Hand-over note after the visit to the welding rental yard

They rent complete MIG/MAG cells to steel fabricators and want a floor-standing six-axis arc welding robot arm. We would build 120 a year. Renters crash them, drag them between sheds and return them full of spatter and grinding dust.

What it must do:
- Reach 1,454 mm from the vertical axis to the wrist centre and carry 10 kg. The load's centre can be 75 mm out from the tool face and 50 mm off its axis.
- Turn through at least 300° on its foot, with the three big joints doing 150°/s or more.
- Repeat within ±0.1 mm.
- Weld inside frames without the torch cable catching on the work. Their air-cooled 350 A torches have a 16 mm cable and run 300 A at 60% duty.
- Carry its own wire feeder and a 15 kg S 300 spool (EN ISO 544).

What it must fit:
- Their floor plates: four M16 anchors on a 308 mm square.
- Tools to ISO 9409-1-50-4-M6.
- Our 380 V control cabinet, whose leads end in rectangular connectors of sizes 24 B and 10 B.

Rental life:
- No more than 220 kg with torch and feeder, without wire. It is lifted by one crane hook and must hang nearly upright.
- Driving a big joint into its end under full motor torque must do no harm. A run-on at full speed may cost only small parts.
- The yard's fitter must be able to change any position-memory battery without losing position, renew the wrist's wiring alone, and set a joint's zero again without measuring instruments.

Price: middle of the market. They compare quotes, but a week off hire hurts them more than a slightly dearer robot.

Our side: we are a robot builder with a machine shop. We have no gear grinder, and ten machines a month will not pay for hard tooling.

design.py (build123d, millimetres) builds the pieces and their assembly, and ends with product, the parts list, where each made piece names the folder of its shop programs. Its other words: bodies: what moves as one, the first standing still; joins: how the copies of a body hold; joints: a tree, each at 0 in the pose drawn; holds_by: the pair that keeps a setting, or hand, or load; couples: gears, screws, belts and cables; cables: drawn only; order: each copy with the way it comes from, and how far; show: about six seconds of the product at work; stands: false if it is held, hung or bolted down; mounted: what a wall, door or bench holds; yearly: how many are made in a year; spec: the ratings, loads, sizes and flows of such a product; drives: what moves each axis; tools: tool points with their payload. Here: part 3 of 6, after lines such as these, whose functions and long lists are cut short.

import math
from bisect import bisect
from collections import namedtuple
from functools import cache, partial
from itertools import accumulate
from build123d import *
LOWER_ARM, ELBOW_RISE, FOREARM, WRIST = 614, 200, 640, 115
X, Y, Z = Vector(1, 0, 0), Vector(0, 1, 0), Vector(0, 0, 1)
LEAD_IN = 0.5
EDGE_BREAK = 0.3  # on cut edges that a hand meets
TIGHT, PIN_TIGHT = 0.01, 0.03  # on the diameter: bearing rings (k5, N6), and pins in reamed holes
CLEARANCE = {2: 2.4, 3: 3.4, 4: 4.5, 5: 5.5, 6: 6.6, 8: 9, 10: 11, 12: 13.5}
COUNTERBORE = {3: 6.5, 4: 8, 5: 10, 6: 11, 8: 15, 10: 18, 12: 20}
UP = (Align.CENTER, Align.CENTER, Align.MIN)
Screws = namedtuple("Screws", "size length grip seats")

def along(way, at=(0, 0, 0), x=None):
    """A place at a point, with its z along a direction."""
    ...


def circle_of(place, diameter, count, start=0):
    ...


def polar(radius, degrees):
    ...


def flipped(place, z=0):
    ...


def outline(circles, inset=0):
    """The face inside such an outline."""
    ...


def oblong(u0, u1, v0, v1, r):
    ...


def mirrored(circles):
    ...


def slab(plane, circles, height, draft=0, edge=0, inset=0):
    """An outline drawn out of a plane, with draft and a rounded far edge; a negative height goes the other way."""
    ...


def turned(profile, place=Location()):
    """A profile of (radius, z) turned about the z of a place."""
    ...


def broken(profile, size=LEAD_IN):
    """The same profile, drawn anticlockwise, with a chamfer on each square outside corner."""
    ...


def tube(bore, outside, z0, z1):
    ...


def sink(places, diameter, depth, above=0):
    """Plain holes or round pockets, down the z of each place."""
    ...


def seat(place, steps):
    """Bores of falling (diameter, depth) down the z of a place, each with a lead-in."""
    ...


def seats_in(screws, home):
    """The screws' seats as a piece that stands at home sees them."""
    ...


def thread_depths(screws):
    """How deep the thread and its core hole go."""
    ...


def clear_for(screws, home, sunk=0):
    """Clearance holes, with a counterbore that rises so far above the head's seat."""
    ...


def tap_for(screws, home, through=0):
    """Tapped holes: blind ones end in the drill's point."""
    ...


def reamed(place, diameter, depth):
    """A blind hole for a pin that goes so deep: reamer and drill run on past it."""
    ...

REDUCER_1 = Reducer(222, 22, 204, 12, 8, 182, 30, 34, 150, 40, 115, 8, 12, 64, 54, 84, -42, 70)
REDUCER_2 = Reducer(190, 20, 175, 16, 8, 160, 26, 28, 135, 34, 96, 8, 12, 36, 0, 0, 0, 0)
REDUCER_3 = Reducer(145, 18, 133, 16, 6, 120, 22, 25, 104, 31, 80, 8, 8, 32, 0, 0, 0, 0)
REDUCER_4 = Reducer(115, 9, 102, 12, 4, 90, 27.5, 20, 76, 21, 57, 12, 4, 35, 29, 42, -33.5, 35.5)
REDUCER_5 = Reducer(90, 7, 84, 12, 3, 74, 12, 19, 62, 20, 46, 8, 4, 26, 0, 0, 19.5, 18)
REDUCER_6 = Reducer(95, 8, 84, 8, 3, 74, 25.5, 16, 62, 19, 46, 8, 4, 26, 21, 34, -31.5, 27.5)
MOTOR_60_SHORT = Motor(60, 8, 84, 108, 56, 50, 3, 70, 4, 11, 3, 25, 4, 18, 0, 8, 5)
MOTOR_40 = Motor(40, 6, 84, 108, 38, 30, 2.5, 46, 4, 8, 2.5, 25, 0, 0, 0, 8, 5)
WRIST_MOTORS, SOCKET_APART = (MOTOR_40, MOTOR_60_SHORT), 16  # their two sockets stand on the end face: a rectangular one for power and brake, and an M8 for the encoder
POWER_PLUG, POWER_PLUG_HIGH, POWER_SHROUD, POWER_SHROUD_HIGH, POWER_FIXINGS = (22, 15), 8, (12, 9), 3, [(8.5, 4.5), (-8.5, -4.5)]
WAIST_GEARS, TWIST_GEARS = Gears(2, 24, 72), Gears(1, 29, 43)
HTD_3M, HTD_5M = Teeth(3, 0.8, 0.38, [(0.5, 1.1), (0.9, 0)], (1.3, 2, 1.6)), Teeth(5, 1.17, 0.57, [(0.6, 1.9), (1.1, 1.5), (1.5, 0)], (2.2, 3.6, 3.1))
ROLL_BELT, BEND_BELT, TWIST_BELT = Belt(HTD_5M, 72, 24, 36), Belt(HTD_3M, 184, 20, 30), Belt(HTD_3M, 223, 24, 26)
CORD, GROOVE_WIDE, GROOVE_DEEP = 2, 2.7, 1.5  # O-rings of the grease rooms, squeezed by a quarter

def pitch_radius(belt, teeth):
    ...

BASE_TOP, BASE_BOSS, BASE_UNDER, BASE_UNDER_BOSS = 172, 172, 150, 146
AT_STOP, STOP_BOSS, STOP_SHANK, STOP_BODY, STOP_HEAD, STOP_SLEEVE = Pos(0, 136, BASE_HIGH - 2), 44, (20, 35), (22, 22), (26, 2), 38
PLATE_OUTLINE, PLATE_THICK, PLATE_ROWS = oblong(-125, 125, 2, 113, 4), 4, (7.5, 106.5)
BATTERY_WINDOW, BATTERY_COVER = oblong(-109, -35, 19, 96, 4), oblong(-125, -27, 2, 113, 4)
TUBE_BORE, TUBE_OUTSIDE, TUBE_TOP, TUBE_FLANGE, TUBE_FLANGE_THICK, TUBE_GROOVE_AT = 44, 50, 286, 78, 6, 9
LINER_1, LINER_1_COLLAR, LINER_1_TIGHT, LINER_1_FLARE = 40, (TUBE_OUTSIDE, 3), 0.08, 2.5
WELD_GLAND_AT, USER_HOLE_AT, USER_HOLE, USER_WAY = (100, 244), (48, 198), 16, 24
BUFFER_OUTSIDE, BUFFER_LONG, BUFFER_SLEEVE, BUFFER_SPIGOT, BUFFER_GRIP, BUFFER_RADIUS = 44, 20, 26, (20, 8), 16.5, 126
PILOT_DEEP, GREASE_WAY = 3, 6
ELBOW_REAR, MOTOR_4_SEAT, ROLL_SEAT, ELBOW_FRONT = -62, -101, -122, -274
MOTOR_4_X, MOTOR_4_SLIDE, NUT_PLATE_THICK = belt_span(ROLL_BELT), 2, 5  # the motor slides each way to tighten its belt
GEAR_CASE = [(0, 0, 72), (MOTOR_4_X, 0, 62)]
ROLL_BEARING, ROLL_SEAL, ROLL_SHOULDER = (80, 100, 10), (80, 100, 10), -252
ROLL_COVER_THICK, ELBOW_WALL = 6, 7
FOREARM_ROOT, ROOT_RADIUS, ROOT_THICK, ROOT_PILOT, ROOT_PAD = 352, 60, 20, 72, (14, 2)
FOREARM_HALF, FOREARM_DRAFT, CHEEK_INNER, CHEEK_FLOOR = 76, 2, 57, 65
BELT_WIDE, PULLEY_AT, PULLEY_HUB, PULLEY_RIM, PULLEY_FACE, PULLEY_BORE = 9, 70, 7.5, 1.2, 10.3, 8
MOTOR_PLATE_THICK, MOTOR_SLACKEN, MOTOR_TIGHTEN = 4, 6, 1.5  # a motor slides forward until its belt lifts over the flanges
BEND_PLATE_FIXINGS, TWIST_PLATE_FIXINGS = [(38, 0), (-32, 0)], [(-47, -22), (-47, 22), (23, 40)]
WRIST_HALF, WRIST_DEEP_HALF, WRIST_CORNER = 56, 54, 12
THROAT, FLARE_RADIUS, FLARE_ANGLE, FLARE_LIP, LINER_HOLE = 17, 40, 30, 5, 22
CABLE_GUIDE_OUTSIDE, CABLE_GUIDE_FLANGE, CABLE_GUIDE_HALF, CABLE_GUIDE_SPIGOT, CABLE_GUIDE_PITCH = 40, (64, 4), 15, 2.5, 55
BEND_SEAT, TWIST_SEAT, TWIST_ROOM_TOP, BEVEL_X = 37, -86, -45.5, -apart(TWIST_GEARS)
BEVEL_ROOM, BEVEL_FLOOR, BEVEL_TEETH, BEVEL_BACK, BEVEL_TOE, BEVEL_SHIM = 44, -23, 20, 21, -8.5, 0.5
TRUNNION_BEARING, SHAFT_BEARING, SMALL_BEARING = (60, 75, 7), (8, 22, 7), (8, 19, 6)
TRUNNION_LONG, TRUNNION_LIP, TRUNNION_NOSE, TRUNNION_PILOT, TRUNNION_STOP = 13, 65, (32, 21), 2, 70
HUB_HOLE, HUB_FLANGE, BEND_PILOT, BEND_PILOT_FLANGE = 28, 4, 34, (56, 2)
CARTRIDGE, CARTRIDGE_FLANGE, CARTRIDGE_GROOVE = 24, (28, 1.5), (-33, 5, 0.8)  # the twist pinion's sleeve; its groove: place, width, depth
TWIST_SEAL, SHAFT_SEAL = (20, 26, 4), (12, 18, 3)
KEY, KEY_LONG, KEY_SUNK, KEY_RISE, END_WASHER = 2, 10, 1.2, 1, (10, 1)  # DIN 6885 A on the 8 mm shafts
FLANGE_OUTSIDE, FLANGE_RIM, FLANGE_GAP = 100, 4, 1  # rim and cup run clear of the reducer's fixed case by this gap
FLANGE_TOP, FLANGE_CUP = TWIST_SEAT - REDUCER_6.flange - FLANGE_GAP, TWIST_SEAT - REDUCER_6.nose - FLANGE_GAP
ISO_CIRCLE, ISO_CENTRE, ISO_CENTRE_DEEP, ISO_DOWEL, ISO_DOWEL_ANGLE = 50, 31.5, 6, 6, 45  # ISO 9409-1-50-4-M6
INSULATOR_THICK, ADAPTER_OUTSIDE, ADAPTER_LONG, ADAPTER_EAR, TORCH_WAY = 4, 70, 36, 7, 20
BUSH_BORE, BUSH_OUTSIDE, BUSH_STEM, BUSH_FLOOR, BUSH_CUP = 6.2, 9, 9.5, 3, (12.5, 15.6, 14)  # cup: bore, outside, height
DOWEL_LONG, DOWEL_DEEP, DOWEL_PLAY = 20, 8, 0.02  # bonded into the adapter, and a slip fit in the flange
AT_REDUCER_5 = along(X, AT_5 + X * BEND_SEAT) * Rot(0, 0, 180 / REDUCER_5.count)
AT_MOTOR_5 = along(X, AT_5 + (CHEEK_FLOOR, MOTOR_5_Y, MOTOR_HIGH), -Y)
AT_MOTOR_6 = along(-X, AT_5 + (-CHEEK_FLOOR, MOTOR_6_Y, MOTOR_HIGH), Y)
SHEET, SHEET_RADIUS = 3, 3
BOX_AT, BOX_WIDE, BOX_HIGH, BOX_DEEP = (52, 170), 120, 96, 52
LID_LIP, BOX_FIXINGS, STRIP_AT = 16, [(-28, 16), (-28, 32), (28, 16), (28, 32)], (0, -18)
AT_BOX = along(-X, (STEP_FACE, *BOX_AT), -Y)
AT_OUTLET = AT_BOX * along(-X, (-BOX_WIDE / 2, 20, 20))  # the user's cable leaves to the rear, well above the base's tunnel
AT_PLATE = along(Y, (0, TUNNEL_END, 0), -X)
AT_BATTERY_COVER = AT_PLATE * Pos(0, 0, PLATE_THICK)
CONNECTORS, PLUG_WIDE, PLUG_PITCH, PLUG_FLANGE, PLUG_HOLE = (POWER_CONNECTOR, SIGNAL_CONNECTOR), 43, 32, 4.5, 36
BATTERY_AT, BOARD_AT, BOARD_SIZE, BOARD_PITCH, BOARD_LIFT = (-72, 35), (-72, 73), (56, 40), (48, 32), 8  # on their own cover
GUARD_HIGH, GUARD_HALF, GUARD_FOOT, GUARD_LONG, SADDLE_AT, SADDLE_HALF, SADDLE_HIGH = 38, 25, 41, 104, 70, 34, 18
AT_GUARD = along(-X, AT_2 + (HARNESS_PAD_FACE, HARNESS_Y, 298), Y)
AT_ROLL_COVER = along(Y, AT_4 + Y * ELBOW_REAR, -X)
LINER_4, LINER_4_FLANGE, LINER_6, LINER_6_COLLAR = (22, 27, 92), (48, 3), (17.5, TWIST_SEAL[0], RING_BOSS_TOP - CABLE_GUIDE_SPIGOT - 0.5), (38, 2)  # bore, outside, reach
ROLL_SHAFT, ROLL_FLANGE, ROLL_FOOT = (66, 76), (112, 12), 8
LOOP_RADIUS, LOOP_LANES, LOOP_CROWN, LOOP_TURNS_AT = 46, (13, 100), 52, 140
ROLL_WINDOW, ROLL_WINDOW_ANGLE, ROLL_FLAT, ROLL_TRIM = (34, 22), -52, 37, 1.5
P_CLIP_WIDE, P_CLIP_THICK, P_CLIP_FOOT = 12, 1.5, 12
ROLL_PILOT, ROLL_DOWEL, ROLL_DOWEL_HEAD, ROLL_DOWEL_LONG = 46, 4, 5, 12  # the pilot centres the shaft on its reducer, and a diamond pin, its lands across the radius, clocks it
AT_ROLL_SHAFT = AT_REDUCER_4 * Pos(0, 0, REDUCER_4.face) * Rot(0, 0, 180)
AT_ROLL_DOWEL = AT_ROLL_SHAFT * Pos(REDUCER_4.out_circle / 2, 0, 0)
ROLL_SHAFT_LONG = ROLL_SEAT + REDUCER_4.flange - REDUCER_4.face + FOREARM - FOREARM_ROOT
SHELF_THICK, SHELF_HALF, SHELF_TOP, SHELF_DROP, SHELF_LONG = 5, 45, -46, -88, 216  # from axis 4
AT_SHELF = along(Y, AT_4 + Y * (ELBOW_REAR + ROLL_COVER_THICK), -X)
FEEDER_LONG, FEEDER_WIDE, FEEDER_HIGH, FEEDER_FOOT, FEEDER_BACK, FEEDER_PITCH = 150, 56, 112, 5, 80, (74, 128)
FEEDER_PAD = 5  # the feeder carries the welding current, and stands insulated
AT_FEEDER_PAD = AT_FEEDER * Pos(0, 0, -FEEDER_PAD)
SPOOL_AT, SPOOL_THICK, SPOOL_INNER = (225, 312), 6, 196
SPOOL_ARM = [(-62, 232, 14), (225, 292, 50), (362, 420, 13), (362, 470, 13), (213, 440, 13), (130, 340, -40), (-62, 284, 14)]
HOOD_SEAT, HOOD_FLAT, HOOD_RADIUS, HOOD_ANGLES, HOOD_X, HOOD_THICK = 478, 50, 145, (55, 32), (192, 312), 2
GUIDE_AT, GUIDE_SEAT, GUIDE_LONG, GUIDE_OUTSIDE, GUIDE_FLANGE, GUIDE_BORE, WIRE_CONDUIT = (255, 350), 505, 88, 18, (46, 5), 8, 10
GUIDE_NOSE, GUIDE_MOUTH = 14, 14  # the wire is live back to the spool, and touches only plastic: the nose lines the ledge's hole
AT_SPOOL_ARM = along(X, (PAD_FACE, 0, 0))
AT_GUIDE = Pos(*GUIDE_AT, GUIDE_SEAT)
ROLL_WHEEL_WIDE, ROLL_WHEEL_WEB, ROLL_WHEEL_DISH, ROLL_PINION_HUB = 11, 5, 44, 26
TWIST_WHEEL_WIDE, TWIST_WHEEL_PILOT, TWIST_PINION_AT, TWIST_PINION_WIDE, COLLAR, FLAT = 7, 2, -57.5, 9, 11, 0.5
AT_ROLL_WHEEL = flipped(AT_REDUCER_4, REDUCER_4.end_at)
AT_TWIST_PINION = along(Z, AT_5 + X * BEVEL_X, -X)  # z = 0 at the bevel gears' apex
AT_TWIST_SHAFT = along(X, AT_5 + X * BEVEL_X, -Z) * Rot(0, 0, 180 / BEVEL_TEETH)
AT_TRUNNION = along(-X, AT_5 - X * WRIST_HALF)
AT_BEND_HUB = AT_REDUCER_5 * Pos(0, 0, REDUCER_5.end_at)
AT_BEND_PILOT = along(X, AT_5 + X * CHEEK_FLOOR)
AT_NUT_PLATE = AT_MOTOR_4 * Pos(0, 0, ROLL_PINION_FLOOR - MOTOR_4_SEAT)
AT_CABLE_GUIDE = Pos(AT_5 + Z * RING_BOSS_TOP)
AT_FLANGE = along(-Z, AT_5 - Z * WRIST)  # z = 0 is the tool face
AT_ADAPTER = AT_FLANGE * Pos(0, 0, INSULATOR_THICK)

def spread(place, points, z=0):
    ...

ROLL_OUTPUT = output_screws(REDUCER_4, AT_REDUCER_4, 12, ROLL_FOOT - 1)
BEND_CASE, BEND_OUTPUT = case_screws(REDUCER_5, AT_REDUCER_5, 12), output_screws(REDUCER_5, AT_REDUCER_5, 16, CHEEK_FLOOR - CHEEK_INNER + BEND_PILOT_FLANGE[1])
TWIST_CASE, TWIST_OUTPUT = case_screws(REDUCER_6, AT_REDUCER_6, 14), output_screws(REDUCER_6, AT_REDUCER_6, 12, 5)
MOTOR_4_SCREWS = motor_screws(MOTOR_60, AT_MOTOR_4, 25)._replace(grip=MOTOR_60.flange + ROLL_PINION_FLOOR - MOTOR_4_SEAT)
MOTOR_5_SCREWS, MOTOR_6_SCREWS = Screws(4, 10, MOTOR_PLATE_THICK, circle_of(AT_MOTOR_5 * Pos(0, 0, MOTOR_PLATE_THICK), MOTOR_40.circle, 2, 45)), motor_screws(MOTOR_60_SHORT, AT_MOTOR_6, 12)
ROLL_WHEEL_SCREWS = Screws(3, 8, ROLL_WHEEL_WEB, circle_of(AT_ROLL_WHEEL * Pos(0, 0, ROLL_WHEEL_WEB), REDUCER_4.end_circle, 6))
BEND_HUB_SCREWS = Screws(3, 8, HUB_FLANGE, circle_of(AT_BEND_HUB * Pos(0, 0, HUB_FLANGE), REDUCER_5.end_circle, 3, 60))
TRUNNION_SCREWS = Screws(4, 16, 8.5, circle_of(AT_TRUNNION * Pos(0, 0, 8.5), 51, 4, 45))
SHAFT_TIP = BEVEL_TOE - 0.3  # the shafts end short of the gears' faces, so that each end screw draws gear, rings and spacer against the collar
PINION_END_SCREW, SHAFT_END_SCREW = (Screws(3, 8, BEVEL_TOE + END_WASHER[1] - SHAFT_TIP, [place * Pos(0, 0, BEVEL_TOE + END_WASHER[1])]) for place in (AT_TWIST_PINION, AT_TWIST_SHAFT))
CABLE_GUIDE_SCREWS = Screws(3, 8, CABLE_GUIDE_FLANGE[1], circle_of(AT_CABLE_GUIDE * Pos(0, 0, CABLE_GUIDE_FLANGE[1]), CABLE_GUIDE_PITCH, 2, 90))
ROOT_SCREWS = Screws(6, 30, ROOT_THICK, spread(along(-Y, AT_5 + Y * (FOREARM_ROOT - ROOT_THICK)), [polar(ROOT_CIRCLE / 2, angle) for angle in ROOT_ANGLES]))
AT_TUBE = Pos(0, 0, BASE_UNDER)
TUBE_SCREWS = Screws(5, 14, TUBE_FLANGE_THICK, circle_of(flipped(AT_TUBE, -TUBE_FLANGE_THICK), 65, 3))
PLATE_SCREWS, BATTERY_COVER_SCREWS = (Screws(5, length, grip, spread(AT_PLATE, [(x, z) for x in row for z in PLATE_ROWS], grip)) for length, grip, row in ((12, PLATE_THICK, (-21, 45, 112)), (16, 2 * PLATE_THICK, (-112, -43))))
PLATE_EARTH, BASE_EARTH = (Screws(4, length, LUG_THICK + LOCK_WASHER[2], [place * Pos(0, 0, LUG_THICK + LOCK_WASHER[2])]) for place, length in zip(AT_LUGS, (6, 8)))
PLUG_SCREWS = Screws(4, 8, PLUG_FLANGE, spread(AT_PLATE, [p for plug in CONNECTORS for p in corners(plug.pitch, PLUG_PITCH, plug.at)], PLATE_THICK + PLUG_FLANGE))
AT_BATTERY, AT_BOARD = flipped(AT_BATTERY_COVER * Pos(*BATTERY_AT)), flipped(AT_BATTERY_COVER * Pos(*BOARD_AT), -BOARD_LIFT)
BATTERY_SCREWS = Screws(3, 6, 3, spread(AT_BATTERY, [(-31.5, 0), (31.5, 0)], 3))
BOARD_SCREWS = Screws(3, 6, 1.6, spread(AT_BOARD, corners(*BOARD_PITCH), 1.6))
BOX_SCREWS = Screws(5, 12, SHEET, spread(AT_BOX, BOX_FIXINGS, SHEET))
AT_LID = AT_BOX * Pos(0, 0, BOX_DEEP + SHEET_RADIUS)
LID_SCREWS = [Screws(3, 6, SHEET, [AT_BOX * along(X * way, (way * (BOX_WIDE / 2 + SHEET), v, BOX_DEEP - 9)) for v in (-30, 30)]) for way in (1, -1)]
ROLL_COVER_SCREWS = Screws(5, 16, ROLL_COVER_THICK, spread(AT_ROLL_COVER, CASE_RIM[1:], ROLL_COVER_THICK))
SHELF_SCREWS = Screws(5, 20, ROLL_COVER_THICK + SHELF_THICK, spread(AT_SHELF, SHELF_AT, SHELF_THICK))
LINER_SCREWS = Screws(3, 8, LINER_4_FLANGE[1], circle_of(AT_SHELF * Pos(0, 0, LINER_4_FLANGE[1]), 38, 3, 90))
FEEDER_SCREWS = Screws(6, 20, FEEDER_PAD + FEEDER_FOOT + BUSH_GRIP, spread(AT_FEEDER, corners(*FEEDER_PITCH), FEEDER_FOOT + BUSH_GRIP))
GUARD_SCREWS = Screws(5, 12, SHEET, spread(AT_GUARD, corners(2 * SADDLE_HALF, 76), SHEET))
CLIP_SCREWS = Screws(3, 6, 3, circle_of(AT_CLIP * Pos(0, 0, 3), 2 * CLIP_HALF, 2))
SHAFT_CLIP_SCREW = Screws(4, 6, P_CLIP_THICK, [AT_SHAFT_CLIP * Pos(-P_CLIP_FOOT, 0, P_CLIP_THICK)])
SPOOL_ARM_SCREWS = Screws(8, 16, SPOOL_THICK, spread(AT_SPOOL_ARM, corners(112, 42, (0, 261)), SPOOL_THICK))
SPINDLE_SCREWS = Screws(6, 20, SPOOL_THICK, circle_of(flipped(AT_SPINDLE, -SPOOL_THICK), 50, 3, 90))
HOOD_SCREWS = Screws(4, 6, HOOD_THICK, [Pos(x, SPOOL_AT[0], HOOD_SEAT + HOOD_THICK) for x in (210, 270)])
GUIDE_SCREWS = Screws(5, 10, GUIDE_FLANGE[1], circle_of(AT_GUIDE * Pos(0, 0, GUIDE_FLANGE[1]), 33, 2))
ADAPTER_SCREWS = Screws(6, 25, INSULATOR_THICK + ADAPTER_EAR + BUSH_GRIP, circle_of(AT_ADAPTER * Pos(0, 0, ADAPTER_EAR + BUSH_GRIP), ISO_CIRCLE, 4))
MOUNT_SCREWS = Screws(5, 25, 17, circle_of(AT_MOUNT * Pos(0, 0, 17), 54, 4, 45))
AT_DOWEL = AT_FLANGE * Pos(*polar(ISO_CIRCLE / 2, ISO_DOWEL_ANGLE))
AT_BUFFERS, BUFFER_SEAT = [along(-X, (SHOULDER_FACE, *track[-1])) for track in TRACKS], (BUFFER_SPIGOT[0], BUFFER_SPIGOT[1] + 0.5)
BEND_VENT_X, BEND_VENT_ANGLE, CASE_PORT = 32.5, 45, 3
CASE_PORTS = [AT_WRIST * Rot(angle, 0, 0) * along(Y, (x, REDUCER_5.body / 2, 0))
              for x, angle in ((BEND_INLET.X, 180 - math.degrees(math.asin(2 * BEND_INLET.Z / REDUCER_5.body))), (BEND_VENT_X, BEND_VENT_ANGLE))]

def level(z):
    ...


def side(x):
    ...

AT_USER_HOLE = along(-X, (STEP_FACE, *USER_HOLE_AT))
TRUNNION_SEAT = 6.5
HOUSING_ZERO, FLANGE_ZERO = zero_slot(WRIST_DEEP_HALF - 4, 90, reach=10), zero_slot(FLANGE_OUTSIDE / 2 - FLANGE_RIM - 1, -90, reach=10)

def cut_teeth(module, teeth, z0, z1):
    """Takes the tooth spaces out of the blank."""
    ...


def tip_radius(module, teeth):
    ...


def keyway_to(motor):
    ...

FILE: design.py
# The roll belt's large pulley has no flanges: the belt is pushed on over it.
ROLL_PULLEY_TIP, ROLL_PULLEY_TOP = round(pitch_radius(ROLL_BELT, ROLL_BELT.driven) - HTD_5M.land, 2), ROLL_WHEEL_WIDE - PILOT_DEEP
ROLL_PULLEY = [(REDUCER_4.bore / 2, 0), (REDUCER_4.end / 2, 0), (REDUCER_4.end / 2, -PILOT_DEEP), (ROLL_PULLEY_TIP, -PILOT_DEEP), (ROLL_PULLEY_TIP, ROLL_PULLEY_TOP),
               (ROLL_WHEEL_DISH / 2, ROLL_PULLEY_TOP), (ROLL_WHEEL_DISH / 2, ROLL_WHEEL_WEB), (REDUCER_4.bore / 2, ROLL_WHEEL_WEB)]
ROLL_GROOVE = [(ROLL_PULLEY_TIP + 2.5, 0, 2.3), (ROLL_PULLEY_TIP - HTD_5M.groove[0] + HTD_5M.groove[2] / 2, 0, HTD_5M.groove[2] / 2)]


def make_roll_pulley():
    with BuildPart() as pulley:
        add(turned(ROLL_PULLEY))
        with PolarLocations(0, ROLL_BELT.driven):
            add(slab(level(-PILOT_DEEP), ROLL_GROOVE, ROLL_WHEEL_WIDE), mode=Mode.SUBTRACT)
        clear_for(ROLL_WHEEL_SCREWS, AT_ROLL_WHEEL)
    return pulley.part


TWIST_PINION_TIP = tip_radius(TWIST_GEARS.module, TWIST_GEARS.pinion)
JOURNAL = PULLEY_BORE + TIGHT / 2  # k5, on both twist shafts
SHAFT_NOSE = [(JOURNAL / 2, SHAFT_TIP - LEAD_IN), (JOURNAL / 2 - LEAD_IN, SHAFT_TIP), (0, SHAFT_TIP)]
TWIST_PINION = [(0, TWIST_PINION_AT), (TWIST_PINION_TIP, TWIST_PINION_AT), (TWIST_PINION_TIP, TWIST_PINION_AT + TWIST_PINION_WIDE),
                (COLLAR / 2, TWIST_PINION_AT + TWIST_PINION_WIDE), (COLLAR / 2, TWIST_ROOM_TOP), (JOURNAL / 2, TWIST_ROOM_TOP), *SHAFT_NOSE]
BEVEL_KEY_AT = -15


def key_seat(z):
    """The floor of a keyway on the +x side of an 8 mm shaft."""
    return along(X, (PULLEY_BORE / 2 - KEY_SUNK, 0, z), Z)


KEY_OUTLINE = [(end * (KEY_LONG - KEY) / 2, 0, KEY / 2) for end in (-1, 1)]


def keyway(z):
    add(slab(Plane(key_seat(z)), KEY_OUTLINE, KEY), mode=Mode.SUBTRACT)


def flat(z0, z1):
    """A flat for a set screw on the +x side of an 8 mm shaft."""
    with Locations((PULLEY_BORE / 2 - FLAT, 0, (z0 + z1) / 2)):
        Box(2, PULLEY_BORE, abs(z1 - z0), align=(Align.MIN, Align.CENTER, Align.CENTER), mode=Mode.SUBTRACT)


def make_twist_pinion():
    with BuildPart() as shaft:
        add(turned(TWIST_PINION))
        cut_teeth(TWIST_GEARS.module, TWIST_GEARS.pinion, TWIST_PINION_AT, TWIST_PINION_AT + TWIST_PINION_WIDE)
        keyway(BEVEL_KEY_AT)
        tap_for(PINION_END_SCREW, AT_TWIST_PINION)
    return shaft.part


# ---------------------------------------------------------------- turned pieces
PULLEY_WIDE, PULLEY_BOSS = 2 * PULLEY_RIM + PULLEY_FACE, 0.5
# the twist shaft, from the gears' apex: inner bearing behind the shim, outer bearing flush with the trunnion's nose, pulley, head
INNER_BEARING_AT, OUTER_BEARING_AT = -BEVEL_BACK - BEVEL_SHIM - SHAFT_BEARING[2], -WRIST_HALF - TRUNNION_NOSE[1] - BEVEL_X
HEAD_AT, PULLEY_KEY_AT = OUTER_BEARING_AT - PULLEY_BOSS - PULLEY_WIDE, OUTER_BEARING_AT - (PULLEY_BOSS + PULLEY_WIDE) / 2
TWIST_SHAFT = [(0, HEAD_AT - 2), (6.5, HEAD_AT - 2), (7, HEAD_AT - 1.5), (7, HEAD_AT), (JOURNAL / 2, HEAD_AT), *SHAFT_NOSE]
HUB_SHOULDER = PULLEY_AT - BEND_SEAT - REDUCER_5.end_at
BEND_HUB = broken([(0, -PILOT_DEEP), (PULLEY_BORE / 2 - 0.01, -PILOT_DEEP), (PULLEY_BORE / 2 - 0.01, 0), (REDUCER_5.shaft / 2, 0), (REDUCER_5.shaft / 2, HUB_FLANGE), (COLLAR / 2, HUB_FLANGE), (COLLAR / 2, HUB_SHOULDER),
                   (PULLEY_BORE / 2, HUB_SHOULDER), (PULLEY_BORE / 2, HUB_SHOULDER + 20), (0, HUB_SHOULDER + 20)])
BEND_PILOT_LONG = CHEEK_FLOOR - CHEEK_INNER + PILOT_DEEP
BEND_PILOT_RING = broken([(HUB_HOLE / 2, -BEND_PILOT_LONG), (BEND_PILOT / 2 - 0.01, -BEND_PILOT_LONG), (BEND_PILOT / 2 - 0.01, 0), (BEND_PILOT_FLANGE[0] / 2, 0), (BEND_PILOT_FLANGE[0] / 2, BEND_PILOT_FLANGE[1]), (HUB_HOLE / 2, BEND_PILOT_FLANGE[1])])
TRUNNION_SHOULDER = CHEEK_FLOOR - TRUNNION_SEAT + TRUNNION_BEARING[2] - WRIST_HALF
TRUNNION_JOURNAL, ROLL_JOURNAL = (TRUNNION_BEARING[0] + TIGHT) / 2, (ROLL_BEARING[0] + TIGHT) / 2
SHAFT_SEAT, SMALL_SEAT = ((size[1] - TIGHT / 2) / 2 for size in (SHAFT_BEARING, SMALL_BEARING))  # K7: a light press, which leaves the C3 bearings of the twist shafts their play
TRUNNION_WEB = -INNER_BEARING_AT - BEVEL_X - WRIST_HALF, TRUNNION_NOSE[1] - SHAFT_BEARING[2]  # between the shaft's bearings; it holds the seal
TRUNNION = broken([(SHAFT_SEAT, -TRUNNION_PILOT), (BEVEL_ROOM / 2 - 0.01, -TRUNNION_PILOT), (BEVEL_ROOM / 2 - 0.01, 0), (TRUNNION_JOURNAL, 0), (TRUNNION_JOURNAL, TRUNNION_SHOULDER),
                   (TRUNNION_LIP / 2, TRUNNION_SHOULDER), (TRUNNION_LIP / 2, TRUNNION_LONG), (TRUNNION_NOSE[0] / 2, TRUNNION_LONG), (TRUNNION_NOSE[0] / 2, TRUNNION_NOSE[1]), (SHAFT_SEAT, TRUNNION_NOSE[1]),
                   (SHAFT_SEAT, TRUNNION_WEB[1]), (SHAFT_SEAL[1] / 2, TRUNNION_WEB[1]), (SHAFT_SEAL[1] / 2, TRUNNION_WEB[0]), (SHAFT_SEAT, TRUNNION_WEB[0])])
SLEEVE_WEB = TWIST_ROOM_TOP + SMALL_BEARING[2], -BEVEL_BACK - SMALL_BEARING[2]
PINION_SLEEVE = broken([(SMALL_SEAT, TWIST_ROOM_TOP - CARTRIDGE_FLANGE[1]), (CARTRIDGE_FLANGE[0] / 2, TWIST_ROOM_TOP - CARTRIDGE_FLANGE[1]), (CARTRIDGE_FLANGE[0] / 2, TWIST_ROOM_TOP), (CARTRIDGE / 2 - 0.01, TWIST_ROOM_TOP),
                        (CARTRIDGE / 2 - 0.01, -BEVEL_BACK), (SMALL_SEAT, -BEVEL_BACK), (SMALL_SEAT, SLEEVE_WEB[1]), (8, SLEEVE_WEB[1]), (8, SLEEVE_WEB[0]), (SMALL_SEAT, SLEEVE_WEB[0])])
SLEEVE_GROOVE = tube(CARTRIDGE - 2 * CARTRIDGE_GROOVE[2], CARTRIDGE, CARTRIDGE_GROOVE[0] - CARTRIDGE_GROOVE[1] / 2, CARTRIDGE_GROOVE[0] + CARTRIDGE_GROOVE[1] / 2)
BEARING_SPACER = tube(PULLEY_BORE + 0.1, COLLAR, *SLEEVE_WEB)
CABLE_TUBE = broken([(TUBE_BORE / 2, -TUBE_FLANGE_THICK), (TUBE_FLANGE / 2, -TUBE_FLANGE_THICK), (TUBE_FLANGE / 2, 0), (TUBE_OUTSIDE / 2 - 0.02, 0), (TUBE_OUTSIDE / 2 - 0.02, TUBE_TOP - BASE_UNDER), (TUBE_BORE / 2, TUBE_TOP - BASE_UNDER)], 1)
TUBE_GROOVE = tube(TUBE_OUTSIDE - 2 * GROOVE_DEEP, TUBE_OUTSIDE, TUBE_GROOVE_AT - GROOVE_WIDE / 2, TUBE_GROOVE_AT + GROOVE_WIDE / 2)
WAIST_LINER_LONG = TUBE_TOP - BASE_UNDER + TUBE_FLANGE_THICK
WAIST_LINER = broken([(LINER_1 / 2 + 1, -WAIST_LINER_LONG), ((TUBE_BORE + LINER_1_TIGHT) / 2, -WAIST_LINER_LONG), ((TUBE_BORE + LINER_1_TIGHT) / 2, 0), (LINER_1_COLLAR[0] / 2, 0), (LINER_1_COLLAR[0] / 2, LINER_1_COLLAR[1]),
                      (LINER_1 / 2 + LINER_1_FLARE, LINER_1_COLLAR[1]), (LINER_1 / 2, LINER_1_COLLAR[1] - LINER_1_FLARE), (LINER_1 / 2, 1 - WAIST_LINER_LONG)], 0.4)
STOP_PIN = broken([(0, -STOP_SHANK[1]), ((STOP_SHANK[0] + PIN_TIGHT) / 2, -STOP_SHANK[1]), ((STOP_SHANK[0] + PIN_TIGHT) / 2, 0), (STOP_BODY[0] / 2, 0), (STOP_BODY[0] / 2, STOP_BODY[1]),
                   (STOP_HEAD[0] / 2, STOP_BODY[1]), (STOP_HEAD[0] / 2, STOP_BODY[1] + STOP_HEAD[1]), (0, STOP_BODY[1] + STOP_HEAD[1])], 0.4)
BUFFER_HEAD_AT, BUFFER_BOND = BUFFER_GRIP - BUFFER_SEAT[1], 0.1  # the tyre is bonded on
BUFFER_CORE = broken([(CLEARANCE[12] / 2, -BUFFER_SPIGOT[1]), (BUFFER_SPIGOT[0] / 2 - 0.02, -BUFFER_SPIGOT[1]), (BUFFER_SPIGOT[0] / 2 - 0.02, 0), ((BUFFER_SLEEVE - BUFFER_BOND) / 2, 0), ((BUFFER_SLEEVE - BUFFER_BOND) / 2, BUFFER_LONG),
                      (COUNTERBORE[12] / 2, BUFFER_LONG), (COUNTERBORE[12] / 2, BUFFER_HEAD_AT), (CLEARANCE[12] / 2, BUFFER_HEAD_AT)], 0.3)
JOURNAL_AT, ROLL_FLANGE_AT = ROLL_SEAT + REDUCER_4.flange - REDUCER_4.face - ROLL_SHOULDER - 2, ROLL_SHAFT_LONG - ROLL_FLANGE[1]
ROLL_FOOT_BORE, ROLL_SPIGOT = REDUCER_4.shaft / 2 + 1.5, ROLL_PILOT / 2 - 0.01
ROLL_SHAFT_PROFILE = broken([(ROLL_FOOT_BORE, -PILOT_DEEP), (ROLL_SPIGOT, -PILOT_DEEP), (ROLL_SPIGOT, 0), (ROLL_SHAFT[1] / 2, 0), (ROLL_SHAFT[1] / 2, JOURNAL_AT), (ROLL_JOURNAL, JOURNAL_AT), (ROLL_JOURNAL, ROLL_FLANGE_AT),
                             (ROLL_FLANGE[0] / 2, ROLL_FLANGE_AT), (ROLL_FLANGE[0] / 2, ROLL_SHAFT_LONG), (ROOT_PILOT / 2 - 0.015, ROLL_SHAFT_LONG), (ROOT_PILOT / 2 - 0.015, ROLL_SHAFT_LONG + PILOT_DEEP),
                             (ROLL_SHAFT[0] / 2, ROLL_SHAFT_LONG + PILOT_DEEP), (ROLL_SHAFT[0] / 2, ROLL_OUTPUT.grip), (ROLL_FOOT_BORE, ROLL_OUTPUT.grip)])
ROLL_WINDOW_OUTLINE = oblong(-ROLL_WINDOW[0] / 2, ROLL_WINDOW[0] / 2, LOOP_LANES[1] - ROLL_WINDOW[1] / 2, LOOP_LANES[1] + ROLL_WINDOW[1] / 2, 7)
ROLL_WINDOW_FLOOR = Plane(Rot(0, 0, ROLL_WINDOW_ANGLE) * Plane.YZ.offset(26).location)
ROLL_FLAT_OUTLINE = oblong(-16, 16, LOOP_LANES[1] - P_CLIP_FOOT - 8, LOOP_LANES[1] + 8, 7)
ROLL_LINER = broken([(LINER_4[0] / 2, -LINER_4[2]), (LINER_4[1] / 2, -LINER_4[2]), (LINER_4[1] / 2, 0), (LINER_4_FLANGE[0] / 2, 0), (LINER_4_FLANGE[0] / 2, LINER_4_FLANGE[1]), (LINER_4[0] / 2, LINER_4_FLANGE[1])])
FLANGE_SEAT = TWIST_SEAT - REDUCER_6.face + WRIST
COLLAR_FACE = LINER_6_COLLAR[1] - FLANGE_SEAT  # the flange clamps the liner's collar on the reducer, clear of the tool's centring bore
TWIST_LINER = broken([(LINER_6[0] / 2, -WRIST - LINER_6[2]), (LINER_6[1] / 2, -WRIST - LINER_6[2]), (LINER_6[1] / 2, -FLANGE_SEAT), (LINER_6_COLLAR[0] / 2, -FLANGE_SEAT), (LINER_6_COLLAR[0] / 2, COLLAR_FACE), (LINER_6[0] / 2, COLLAR_FACE)], 0.3)
FLARE_START, FLARE_CENTRE = (THROAT / 2, 0), (THROAT / 2 + FLARE_RADIUS, 0)
FLARE_END, LIP_CENTRE = ((FLARE_CENTRE[0] - r, z) for r, z in (polar(FLARE_RADIUS, FLARE_ANGLE), polar(FLARE_RADIUS - FLARE_LIP, FLARE_ANGLE)))
LIP_END = (LIP_CENTRE[0], LIP_CENTRE[1] + FLARE_LIP)
FLARE_ARCS = [(FLARE_START, FLARE_END, FLARE_CENTRE), (FLARE_END, LIP_END, LIP_CENTRE)]
CABLE_GUIDE = broken([(THROAT / 2, -CABLE_GUIDE_SPIGOT), (LINER_HOLE / 2 - 0.05, -CABLE_GUIDE_SPIGOT), (LINER_HOLE / 2 - 0.05, 0), (CABLE_GUIDE_FLANGE[0] / 2, 0), (CABLE_GUIDE_FLANGE[0] / 2, CABLE_GUIDE_FLANGE[1]),
                      (CABLE_GUIDE_OUTSIDE / 2, CABLE_GUIDE_FLANGE[1]), (CABLE_GUIDE_OUTSIDE / 2, LIP_END[1]), LIP_END, FLARE_END, FLARE_START])
FLANGE = broken([(LINER_6_COLLAR[0] / 2 + 0.02, -FLANGE_SEAT), (REDUCER_6.output / 2, -FLANGE_SEAT), (REDUCER_6.output / 2, -WRIST - FLANGE_CUP), (FLANGE_OUTSIDE / 2 - FLANGE_RIM, -WRIST - FLANGE_CUP),
                 (FLANGE_OUTSIDE / 2 - FLANGE_RIM, -WRIST - FLANGE_TOP), (FLANGE_OUTSIDE / 2, -WRIST - FLANGE_TOP), (FLANGE_OUTSIDE / 2, 0), (ISO_CENTRE / 2, 0), (ISO_CENTRE / 2, -ISO_CENTRE_DEEP),
                 (TORCH_WAY / 2 + 2, -ISO_CENTRE_DEEP), (TORCH_WAY / 2 + 2, COLLAR_FACE), (LINER_6_COLLAR[0] / 2 + 0.02, COLLAR_FACE)])
ADAPTER_BORE, MOUNT_PILOT, FLUTE = 24, 30, 16
INSULATOR = broken([(TORCH_WAY / 2, -PILOT_DEEP), (ISO_CENTRE / 2 - 0.03, -PILOT_DEEP), (ISO_CENTRE / 2 - 0.03, 0), (ADAPTER_OUTSIDE / 2, 0), (ADAPTER_OUTSIDE / 2, INSULATOR_THICK),
                    (ADAPTER_BORE / 2 - 0.03, INSULATOR_THICK), (ADAPTER_BORE / 2 - 0.03, INSULATOR_THICK + PILOT_DEEP), (TORCH_WAY / 2, INSULATOR_THICK + PILOT_DEEP)])
INSULATING_BUSH = broken([(BUSH_BORE / 2, -BUSH_STEM), (BUSH_OUTSIDE / 2 - 0.1, -BUSH_STEM), (BUSH_OUTSIDE / 2 - 0.1, 0), (BUSH_CUP[1] / 2, 0), (BUSH_CUP[1] / 2, BUSH_CUP[2]),
                          (BUSH_CUP[0] / 2, BUSH_CUP[2]), (BUSH_CUP[0] / 2, BUSH_FLOOR), (BUSH_BORE / 2, BUSH_FLOOR)], 0.3)
ADAPTER = broken([(ADAPTER_BORE / 2, 0), (ADAPTER_OUTSIDE / 2, 0), (ADAPTER_OUTSIDE / 2, ADAPTER_LONG), (MOUNT_PILOT / 2, ADAPTER_LONG), (MOUNT_PILOT / 2, ADAPTER_LONG - 4), (ADAPTER_BORE / 2, ADAPTER_LONG - 4)])
WIRE_GUIDE = broken([(GUIDE_MOUTH / 2, -GUIDE_NOSE), (GUIDE_OUTSIDE / 2, -GUIDE_NOSE), (GUIDE_OUTSIDE / 2, 0), (GUIDE_FLANGE[0] / 2, 0), (GUIDE_FLANGE[0] / 2, GUIDE_FLANGE[1]), (GUIDE_OUTSIDE / 2, GUIDE_FLANGE[1]), (GUIDE_OUTSIDE / 2, GUIDE_LONG), (WIRE_CONDUIT / 2 + 0.25, GUIDE_LONG),
                     (WIRE_CONDUIT / 2 + 0.25, GUIDE_LONG - 30), (GUIDE_BORE / 2, GUIDE_LONG - 30.45), (GUIDE_BORE / 2, (GUIDE_MOUTH - GUIDE_BORE) / 2 - GUIDE_NOSE)])


def plain_turned(profile, screws=None, home=None, sunk=0):
    with BuildPart() as piece:
        add(turned(profile))
        if screws:
            clear_for(screws, home, sunk)
    return piece.part


def make_twist_shaft():
    with BuildPart() as shaft:
        add(turned(TWIST_SHAFT))
        keyway(BEVEL_KEY_AT)
        keyway(PULLEY_KEY_AT)
        tap_for(SHAFT_END_SCREW, AT_TWIST_SHAFT)
    return shaft.part


def make_bend_hub():
    with BuildPart() as hub:
        add(turned(BEND_HUB))
        flat(HUB_SHOULDER + 1, HUB_SHOULDER + 20)
        clear_for(BEND_HUB_SCREWS, AT_BEND_HUB)
    return hub.part


def make_trunnion():
    return plain_turned(TRUNNION, TRUNNION_SCREWS, AT_TRUNNION, 5)

def make_bend_pilot():
    return plain_turned(BEND_PILOT_RING, BEND_OUTPUT, AT_BEND_PILOT)


def make_pinion_sleeve():
    with BuildPart() as sleeve:
        add(turned(PINION_SLEEVE))
        add(turned(SLEEVE_GROOVE), mode=Mode.SUBTRACT)
    return sleeve.part


def make_bearing_spacer():
    return plain_turned(BEARING_SPACER)


def make_cable_tube():
    with BuildPart() as pipe:
        add(turned(CABLE_TUBE))
        add(turned(TUBE_GROOVE), mode=Mode.SUBTRACT)  # its O-ring keeps the waist's grease out of the base
        clear_for(TUBE_SCREWS, AT_TUBE)
    return pipe.part


def make_roll_shaft():
    with BuildPart() as shaft:
        add(turned(ROLL_SHAFT_PROFILE))
        add([slab(ROLL_WINDOW_FLOOR, ROLL_WINDOW_OUTLINE, 20), slab(side(ROLL_FLAT), ROLL_FLAT_OUTLINE, 2)], mode=Mode.SUBTRACT)  # the wrist's leads come in here, from their clip
        tap_for(SHAFT_CLIP_SCREW, AT_ROLL_SHAFT, ROLL_FLAT - ROLL_SHAFT[0] / 2 + 0.5)
        clear_for(ROLL_OUTPUT, AT_ROLL_SHAFT)
        sink([flipped(AT_ROLL_SHAFT.inverse() * AT_ROLL_DOWEL)], ROLL_DOWEL - PIN_TIGHT, ROLL_OUTPUT.grip)
        tap_for(ROOT_SCREWS, AT_ROLL_SHAFT, ROLL_FLANGE[1])
    return shaft.part


def make_roll_liner():
    return plain_turned(ROLL_LINER, LINER_SCREWS, AT_SHELF)


def make_twist_liner():
    return plain_turned(TWIST_LINER)


def make_cable_guide():
    with BuildPart() as guide:
        with BuildSketch(Plane.XZ):
            with BuildLine():
                Polyline(FLARE_START, *CABLE_GUIDE[:-2])
                for start, end, centre in FLARE_ARCS:
                    RadiusArc(start, end, math.dist(start, centre))
            make_face()
        revolve(axis=Axis.Z)
        for way in (1, -1):
            split(bisect_by=Plane(X * way * CABLE_GUIDE_HALF, z_dir=-X * way))  # flats, to pass between the wrist's ears
        clear_for(CABLE_GUIDE_SCREWS, AT_CABLE_GUIDE)
    return guide.part


def make_tool_flange():
    with BuildPart() as flange:
        add(turned(FLANGE))
        clear_for(TWIST_OUTPUT, AT_FLANGE, FLANGE_SEAT - TWIST_OUTPUT.grip)
        tap_for(ADAPTER_SCREWS, AT_FLANGE, FLANGE_SEAT)
        sink([AT_FLANGE.inverse() * AT_DOWEL], ISO_DOWEL, FLANGE_SEAT)
        add(slab(level(0), FLANGE_ZERO, -WRIST - FLANGE_TOP), mode=Mode.SUBTRACT)
    return flange.part


def make_insulating_disc():
    with BuildPart() as insulator:
        add(turned(INSULATOR))
        sink(seats_in(ADAPTER_SCREWS, AT_FLANGE), BUSH_OUTSIDE, ADAPTER_SCREWS.grip)
        sink([AT_FLANGE.inverse() * AT_DOWEL * Pos(0, 0, INSULATOR_THICK)], ISO_DOWEL + 0.1, INSULATOR_THICK)
    return insulator.part


def make_insulating_bush():
    return plain_turned(INSULATING_BUSH)


FLUTES = [[(*polar(r, 90 * k), FLUTE / 2) for r in (ISO_CIRCLE / 2, ADAPTER_OUTSIDE / 2 + 8)] for k in range(4)]


def make_torch_adapter():
    with BuildPart() as adapter:
        add(turned(ADAPTER))
        add([slab(level(ADAPTER_EAR), flute, ADAPTER_LONG) for flute in FLUTES], mode=Mode.SUBTRACT)
        sink(seats_in(ADAPTER_SCREWS, AT_ADAPTER), BUSH_OUTSIDE, ADAPTER_SCREWS.grip)
        tap_for(MOUNT_SCREWS, AT_ADAPTER)
        reamed(flipped(AT_ADAPTER.inverse() * AT_DOWEL, INSULATOR_THICK), ISO_DOWEL, DOWEL_DEEP)
    return adapter.part


def make_waist_liner():
    return plain_turned(WAIST_LINER)


def make_waist_stop():
    return plain_turned(STOP_PIN)


def make_stop_sleeve():
    return plain_turned(BUFFER_CORE)


def make_wire_guide():
    return plain_turned(WIRE_GUIDE, GUIDE_SCREWS, AT_GUIDE)


# ---------------------------------------------------------------- sheet metal
def bent(place, wide, thick, radius, moves):
    """A strip that leaves a place along x with its underside on z = 0: straights (a length, or a list of length and width) and bends (degrees toward z, and a radius if it is not the usual one)."""
    with BuildPart(mode=Mode.PRIVATE) as strip:
        for move in moves:
            if isinstance(move, list):
                move, wide = move
            end = Face.make_rect(wide, thick, Plane(place * Pos(0, 0, thick / 2) * along(X, x=Y)))
            if isinstance(move, tuple):
                angle, inside = (*move, radius)[:2]
                pivot = Pos(0, 0, thick + inside if angle > 0 else -inside)
                add(Solid.revolve(end, abs(angle), Axis((place * pivot).position, Plane(place).y_dir * -math.copysign(1, angle))))
                place = place * pivot * Rot(0, -angle, 0) * pivot.inverse()
            else:
                add(Solid.extrude(end, Plane(place).x_dir * move))
                place = place * Pos(move, 0, 0)
    return strip.part


def blank_of(circles, thick):
    with BuildSketch(mode=Mode.PRIVATE) as shape:
        add(outline(circles))
    extrude(shape.sketch, amount=thick)


POST_HOLE = 4.2


def across(plug, longer, wide, r, at=(0, 0)):
    """An outline round a connector's middle, so much longer than the pitch of its screws."""
    return oblong(at[0] - (plug.pitch + longer) / 2, at[0] + (plug.pitch + longer) / 2, at[1] - wide / 2, at[1] + wide / 2, r)


PLUG_HOLES = [across(plug, -18, PLUG_HOLE, 2, plug.at) for plug in CONNECTORS]


def make_connector_plate():
    with BuildPart() as plate:
        blank_of(PLATE_OUTLINE, PLATE_THICK)
        add([slab(level(0), hole, PLATE_THICK) for hole in (*PLUG_HOLES, BATTERY_WINDOW)], mode=Mode.SUBTRACT)
        for screws in (PLATE_SCREWS, BATTERY_COVER_SCREWS):
            clear_for(screws, AT_PLATE)
        for screws in (PLUG_SCREWS, PLATE_EARTH):
            tap_for(screws, AT_PLATE, PLATE_THICK)
    return plate.part


def make_battery_cover():
    """Comes off with pack and board on it, while the robot's cables stay plugged in."""
    with BuildPart() as cover:
        blank_of(BATTERY_COVER, PLATE_THICK)
        sink(seats_in(BOARD_SCREWS, AT_BATTERY_COVER), POST_HOLE, 20)
        clear_for(BATTERY_COVER_SCREWS, AT_BATTERY_COVER)
        tap_for(BATTERY_SCREWS, AT_BATTERY_COVER, PLATE_THICK)
    return cover.part


ROLL_COVER = mirrored(GEAR_CASE)


def make_roll_cover():
    with BuildPart() as cover:
        blank_of(ROLL_COVER, ROLL_COVER_THICK)
        sink([Pos(0, 0, ROLL_COVER_THICK)], LINER_4[1] + 0.4, ROLL_COVER_THICK)
        clear_for(ROLL_COVER_SCREWS, AT_ROLL_COVER)
        clear_for(SHELF_SCREWS, AT_ROLL_COVER)
        tap_for(LINER_SCREWS, AT_ROLL_COVER, ROLL_COVER_THICK)
    return cover.part


def slots_for(fixings, forward):
    """Slots along x for a plate's screws; forward is the way in which it slackens its belt."""
    return [[(u + forward * slide, v, CLEARANCE[4] / 2) for slide in (MOTOR_TIGHTEN, -MOTOR_SLACKEN)] for u, v in fixings]


MOTOR_SLOTS, TWIST_SLOTS = slots_for(BEND_PLATE_FIXINGS, 1), slots_for(TWIST_PLATE_FIXINGS, -1)
MOTOR_PLATE = [(*MOTOR_SLOTS[0][0][:2], 7), (*polar(MOTOR_40.circle / 2, 45), 7), (-10, 16, 8), (*MOTOR_SLOTS[1][1][:2], 7), (*polar(MOTOR_40.circle / 2, 225), 7), (10, -16, 8)]
TWIST_PLATE = [(*TWIST_SLOTS[0][0][:2], 6), (-24, -26, 7), (26, -26, 7), (*TWIST_SLOTS[2][1][:2], 6), (*TWIST_SLOTS[2][0][:2], 6), (-52, 152, -123), (*TWIST_SLOTS[1][0][:2], 6), (-47, 0, -14)]
NUT_PLATE, NUT_PLATE_HOLE = oblong(-31, 31, -31, 31, 6), 40


def motor_plate(circles, motor, slots):
    blank_of(circles, MOTOR_PLATE_THICK)
    sink([Pos(0, 0, MOTOR_PLATE_THICK)], motor.pilot + 0.3, MOTOR_PLATE_THICK)
    add([slab(level(0), slot, MOTOR_PLATE_THICK) for slot in slots], mode=Mode.SUBTRACT)


def make_motor_plate():
    with BuildPart() as plate:
        motor_plate(MOTOR_PLATE, MOTOR_40, MOTOR_SLOTS)
        clear_for(MOTOR_5_SCREWS, AT_MOTOR_5)
    return plate.part


def make_twist_motor_plate():
    with BuildPart() as plate:
        motor_plate(TWIST_PLATE, MOTOR_60_SHORT, TWIST_SLOTS)
        tap_for(MOTOR_6_SCREWS, AT_MOTOR_6, MOTOR_PLATE_THICK)
    return plate.part


def make_nut_plate():
    with BuildPart() as plate:
        blank_of(NUT_PLATE, NUT_PLATE_THICK)
        sink([Pos(0, 0, NUT_PLATE_THICK)], NUT_PLATE_HOLE, NUT_PLATE_THICK)
        tap_for(MOTOR_4_SCREWS, AT_NUT_PLATE, NUT_PLATE_THICK)
    return plate.part


BEND_OUT = SHEET + SHEET_RADIUS
BOX_BACK = (BOX_WIDE - 2 * BEND_OUT, BOX_HIGH - 2 * BEND_OUT)
BOX_RELIEF, BOX_GAP = 1, 0.5
BOX_STRAIGHTS = [BOX_DEEP - BEND_OUT, BOX_HIGH], [BOX_DEEP - SHEET - BOX_GAP, BOX_WIDE - 2 * SHEET - 2 * BOX_GAP]  # the sides, and between them top and bottom, which reach the lid
BOX_WALLS = [(Rot(0, 0, 90 * k) * Pos(BOX_BACK[k % 2] / 2, 0, 0), BOX_BACK[1 - k % 2] - 2 * BOX_RELIEF, [(90,), BOX_STRAIGHTS[k % 2]]) for k in (1, 3, 0, 2)]
LID_SIDE = [BOX_WIDE / 2 - SHEET_RADIUS, (-90,), LID_LIP]
STRIP_SCREWS = Screws(3, 6, 3, spread(AT_BOX * Pos(*STRIP_AT), [(-36, 0), (36, 0)], SHEET + 3))


def make_terminal_box():
    with BuildPart() as box:
        Box(*BOX_BACK, SHEET, align=UP)
        add([bent(place, wide, SHEET, SHEET_RADIUS, moves) for place, wide, moves in BOX_WALLS])
        sink([AT_BOX.inverse() * AT_OUTLET], USER_HOLE, SHEET)
        sink([AT_BOX.inverse() * AT_USER_HOLE], USER_HOLE, 0, SHEET)
        clear_for(BOX_SCREWS, AT_BOX)
        for screws in (STRIP_SCREWS, *LID_SCREWS):
            tap_for(screws, AT_BOX, SHEET)
    return box.part


def make_box_lid():
    with BuildPart() as lid:
        for turn, screws in zip((0, 180), LID_SCREWS):
            add(bent(Rot(0, 0, turn), BOX_HIGH, SHEET, SHEET_RADIUS, LID_SIDE))
            clear_for(screws, AT_LID)
    return lid.part


GUARD_SIDE = [GUARD_HALF - BEND_OUT, (-90,), GUARD_HIGH - 2 * BEND_OUT, (90,), GUARD_FOOT - GUARD_HALF - SHEET_RADIUS]


def make_harness_guard():
    with BuildPart() as guard:
        for turn in (0, 180):
            add(bent(Rot(0, 0, turn) * Pos(0, 0, GUARD_HIGH - SHEET), GUARD_LONG, SHEET, SHEET_RADIUS, GUARD_SIDE))
        clear_for(GUARD_SCREWS, AT_GUARD)
        tap_for(CLIP_SCREWS, AT_GUARD, SHEET)
    return guard.part


SHELF_START = Pos(0, SHELF_TOP, 0) * Rot(0, 0, -90)
SHELF_RUN = [SHELF_TOP - SHELF_DROP - 2 * SHELF_THICK - 1, (90,), SHELF_LONG - 2 * SHELF_THICK - 1]


def make_feeder_shelf():
    with BuildPart() as shelf:
        add(bent(SHELF_START, 2 * SHELF_HALF, SHELF_THICK, SHELF_THICK + 1, SHELF_RUN))
        clear_for(SHELF_SCREWS, AT_SHELF)
        tap_for(FEEDER_SCREWS, AT_SHELF, SHELF_THICK)
    return shelf.part


SPOOL_BEND, LEDGE_WIDE, LEDGE_STEM, LEDGE_LONG = 6, 50, 70, 110
SPOOL_LEDGES = [(Pos(y, top - SPOOL_THICK - SPOOL_BEND - LEDGE_STEM, 0) * Rot(0, 0, 90), [LEDGE_STEM, (90,), LEDGE_LONG]) for y, top in ((SPOOL_AT[0], HOOD_SEAT), (GUIDE_AT[1], GUIDE_SEAT))]


def make_spool_arm():
    with BuildPart() as arm:
        blank_of(SPOOL_ARM, SPOOL_THICK)
        add([bent(place, LEDGE_WIDE, SPOOL_THICK, SPOOL_BEND, moves) for place, moves in SPOOL_LEDGES])
        through = edges().filter_by(lambda edge: math.isclose(edge.length, SPOOL_THICK, abs_tol=0.01))
        cut = [face for face in faces() if any(edge in through for edge in face.edges())]
        chamfer([edge for face in cut for edge in face.edges() if edge not in through], EDGE_BREAK)  # both sides of the cut, all round
        clear_for(SPOOL_ARM_SCREWS, AT_SPOOL_ARM)
        clear_for(SPINDLE_SCREWS, AT_SPOOL_ARM)
        sink([AT_SPOOL_ARM.inverse() * AT_GUIDE], GUIDE_OUTSIDE + 1, SPOOL_THICK)
        for screws in (HOOD_SCREWS, GUIDE_SCREWS):
            tap_for(screws, AT_SPOOL_ARM, SPOOL_THICK)
    return arm.part


AT_HOOD = Pos(sum(HOOD_X) / 2, SPOOL_AT[0], HOOD_SEAT) * Rot(0, 0, -90)


def make_spool_hood():
    with BuildPart() as hood:
        for turn, angle in zip((0, 180), HOOD_ANGLES):
            add(bent(Rot(0, 0, turn), HOOD_X[1] - HOOD_X[0], HOOD_THICK, HOOD_RADIUS, [HOOD_FLAT / 2, (-angle,)]))
        clear_for(HOOD_SCREWS, AT_HOOD)
    return hood.part


FEEDER_OUTLINE = oblong(-SHELF_HALF, SHELF_HALF, -FEEDER_LONG / 2, FEEDER_LONG / 2, 6)


def make_feeder_pad():
    with BuildPart() as pad:
        blank_of(FEEDER_OUTLINE, FEEDER_PAD)
        sink(seats_in(FEEDER_SCREWS, AT_FEEDER_PAD), BUSH_OUTSIDE + 0.3, FEEDER_SCREWS.grip)
    return pad.part


BOARD_HOLE = 3.2


def make_battery_board():
    with BuildPart() as board:
        Box(*BOARD_SIZE, BOARD_SCREWS.grip, align=UP)
        sink(seats_in(BOARD_SCREWS, AT_BOARD), BOARD_HOLE, BOARD_SCREWS.grip)
    return board.part


# ---------------------------------------------------------------- bought: reducers and motors, their insides
PLAY, BACK_WALL = 0.1, 2  # between the fixed and the moving parts of a unit; the case's back
GROOVE_AT = -6  # O-ring round a cycloidal unit's case
MOTOR_CORD, MOTOR_GROOVE = 1.5, (2, 1.15)
CYCLOIDAL = (REDUCER_1, REDUCER_2, REDUCER_3)


def plain_threads(screws, home, depth=None):
    sink([p * Pos(0, 0, -screws.grip) for p in seats_in(screws, home)], screws.size, depth or thread_depths(screws)[0])


def main_bearing(unit, play=0):
    return tube(0, (unit.output + unit.body) / 2 + 2 * play, 4 - unit.back - play, unit.nose - 4 + play)


def input_bearing(unit, play=0):
    return tube(0, unit.shaft + 6 + 2 * play, BACK_WALL + PLAY - unit.back - play, unit.face - 12 + play)


def face_ring(unit):
    """The bore of the O-ring on the output face, inside the circle of screws."""
    return unit.shaft + (16 if unit in CYCLOIDAL else 4)


def reducer_case(unit):
    with BuildPart() as case:
        add(turned(broken([(unit.shaft / 2 + PLAY, -unit.back), (unit.body / 2, -unit.back), (unit.body / 2, 0), (unit.outside / 2, 0), (unit.outside / 2, unit.flange), (unit.body / 2, unit.flange),
                           (unit.body / 2, unit.nose), (unit.output / 2 + PLAY, unit.nose), (unit.output / 2 + PLAY, BACK_WALL - unit.back), (unit.shaft / 2 + PLAY, BACK_WALL - unit.back)])))
        add(turned(main_bearing(unit, PLAY)), mode=Mode.SUBTRACT)
        sink(circle_of(Pos(0, 0, unit.flange), unit.circle, unit.count, 180 / unit.count), CLEARANCE[unit.screw], unit.flange)
        if unit in CYCLOIDAL:
            add(turned(tube(unit.body - 2 * GROOVE_DEEP, unit.body + 2, GROOVE_AT - GROOVE_WIDE / 2, GROOVE_AT + GROOVE_WIDE / 2)), mode=Mode.SUBTRACT)
        if unit is REDUCER_5:
            sink([AT_REDUCER_5.inverse() * port for port in CASE_PORTS], CASE_PORT, (unit.body - unit.output) / 2, 1)
    return case.part


def reducer_output(unit, screws, home):
    with BuildPart() as output:
        add([turned(broken(tube(0, unit.output, BACK_WALL + PLAY - unit.back, unit.face))), turned(main_bearing(unit))])
        add([turned(tube(0, unit.shaft + 2 * PLAY, -unit.back, unit.face)), turned(input_bearing(unit, PLAY))], mode=Mode.SUBTRACT)
        plain_threads(screws, home)
        if unit is REDUCER_5:
            race, z = main_bearing(unit)[1][0], BEND_VENT_X - BEND_SEAT
            add(turned(tube(2 * race - CASE_PORT, unit.body, z - CASE_PORT / 2 - 0.5, z + CASE_PORT / 2 + 0.5)), mode=Mode.SUBTRACT)  # the room between its rollers
        if unit in (REDUCER_4, REDUCER_5):
            seat(Pos(0, 0, unit.face), [(ROLL_PILOT if unit is REDUCER_4 else BEND_PILOT, PILOT_DEEP + 0.5)])
        else:
            add(turned(tube(face_ring(unit), face_ring(unit) + 2 * GROOVE_WIDE, unit.face - GROOVE_DEEP, unit.face)), mode=Mode.SUBTRACT)
        if unit is REDUCER_4:
            sink([home.inverse() * AT_ROLL_DOWEL], ROLL_DOWEL_HEAD + 0.02, ROLL_DOWEL_LONG - ROLL_OUTPUT.grip + 0.5)
    return output.part


def end_thick(unit):
    return -unit.back - PLAY - unit.end_at


def hollow_input(unit, screws, home):
    with BuildPart() as shaft:
        add([turned(tube(0, unit.shaft, unit.end_at, unit.face - 0.5)), turned(input_bearing(unit)), turned(tube(0, unit.end, unit.end_at, unit.end_at + end_thick(unit)))])
        Cylinder(unit.bore / 2, 200, mode=Mode.SUBTRACT)
        plain_threads(screws, home, end_thick(unit))
    return shaft.part

def input_gear(unit, motor, screw, home):
    """The cycloidal unit's sun gear, keyed on the motor's shaft and drawn against its end."""
    floor = seats_in(screw, home)[0].position.Z - screw.grip
    mouth = floor - motor.shaft_long + motor.shoulder + 1
    with BuildPart() as gear:
        add([turned(tube(0, unit.shaft, mouth, unit.face - 12)), turned(input_bearing(unit))])
        seat(flipped(Location(), mouth), [(motor.shaft, floor - mouth)])
        with Locations((0, 0, mouth)):
            Box(keyway_to(motor), motor.key, floor - mouth, align=(Align.MIN, Align.CENTER, Align.MIN), mode=Mode.SUBTRACT)
        clear_for(screw, home, 60)
    return gear.part


def make_wave_generator():
    with BuildPart() as shaft:
        add([turned(tube(0, REDUCER_5.shaft, -REDUCER_5.back, REDUCER_5.end_at)), turned(input_bearing(REDUCER_5))])
        sink([Pos(0, 0, REDUCER_5.end_at)], PULLEY_BORE, PILOT_DEEP + 1)
        plain_threads(BEND_HUB_SCREWS, AT_REDUCER_5)
    return shaft.part


def brake_at(motor):
    return -round(0.7 * motor.stator)


def sockets_of(motor):
    """The mouths of the power and the encoder socket, z pointing out."""
    high = motor.frame / 2 + motor.socket_high
    if motor in WRIST_MOTORS:
        return [flipped(Pos(0, way * SOCKET_APART / 2, -motor.length - motor.socket_high)) for way in (-1, 1)]
    return [along(X, (high, 0, z)) for z in ((brake_at(motor) - motor.stator) / 2, -(motor.stator + motor.length) / 2)]


def power_screws(mouth):
    return Screws(2, 12, POWER_PLUG_HIGH, spread(mouth, POWER_FIXINGS, POWER_PLUG_HIGH - POWER_SHROUD_HIGH))


POWER_OUTLINE = oblong(-POWER_PLUG[0] / 2, POWER_PLUG[0] / 2, -POWER_PLUG[1] / 2, POWER_PLUG[1] / 2, 2.5)
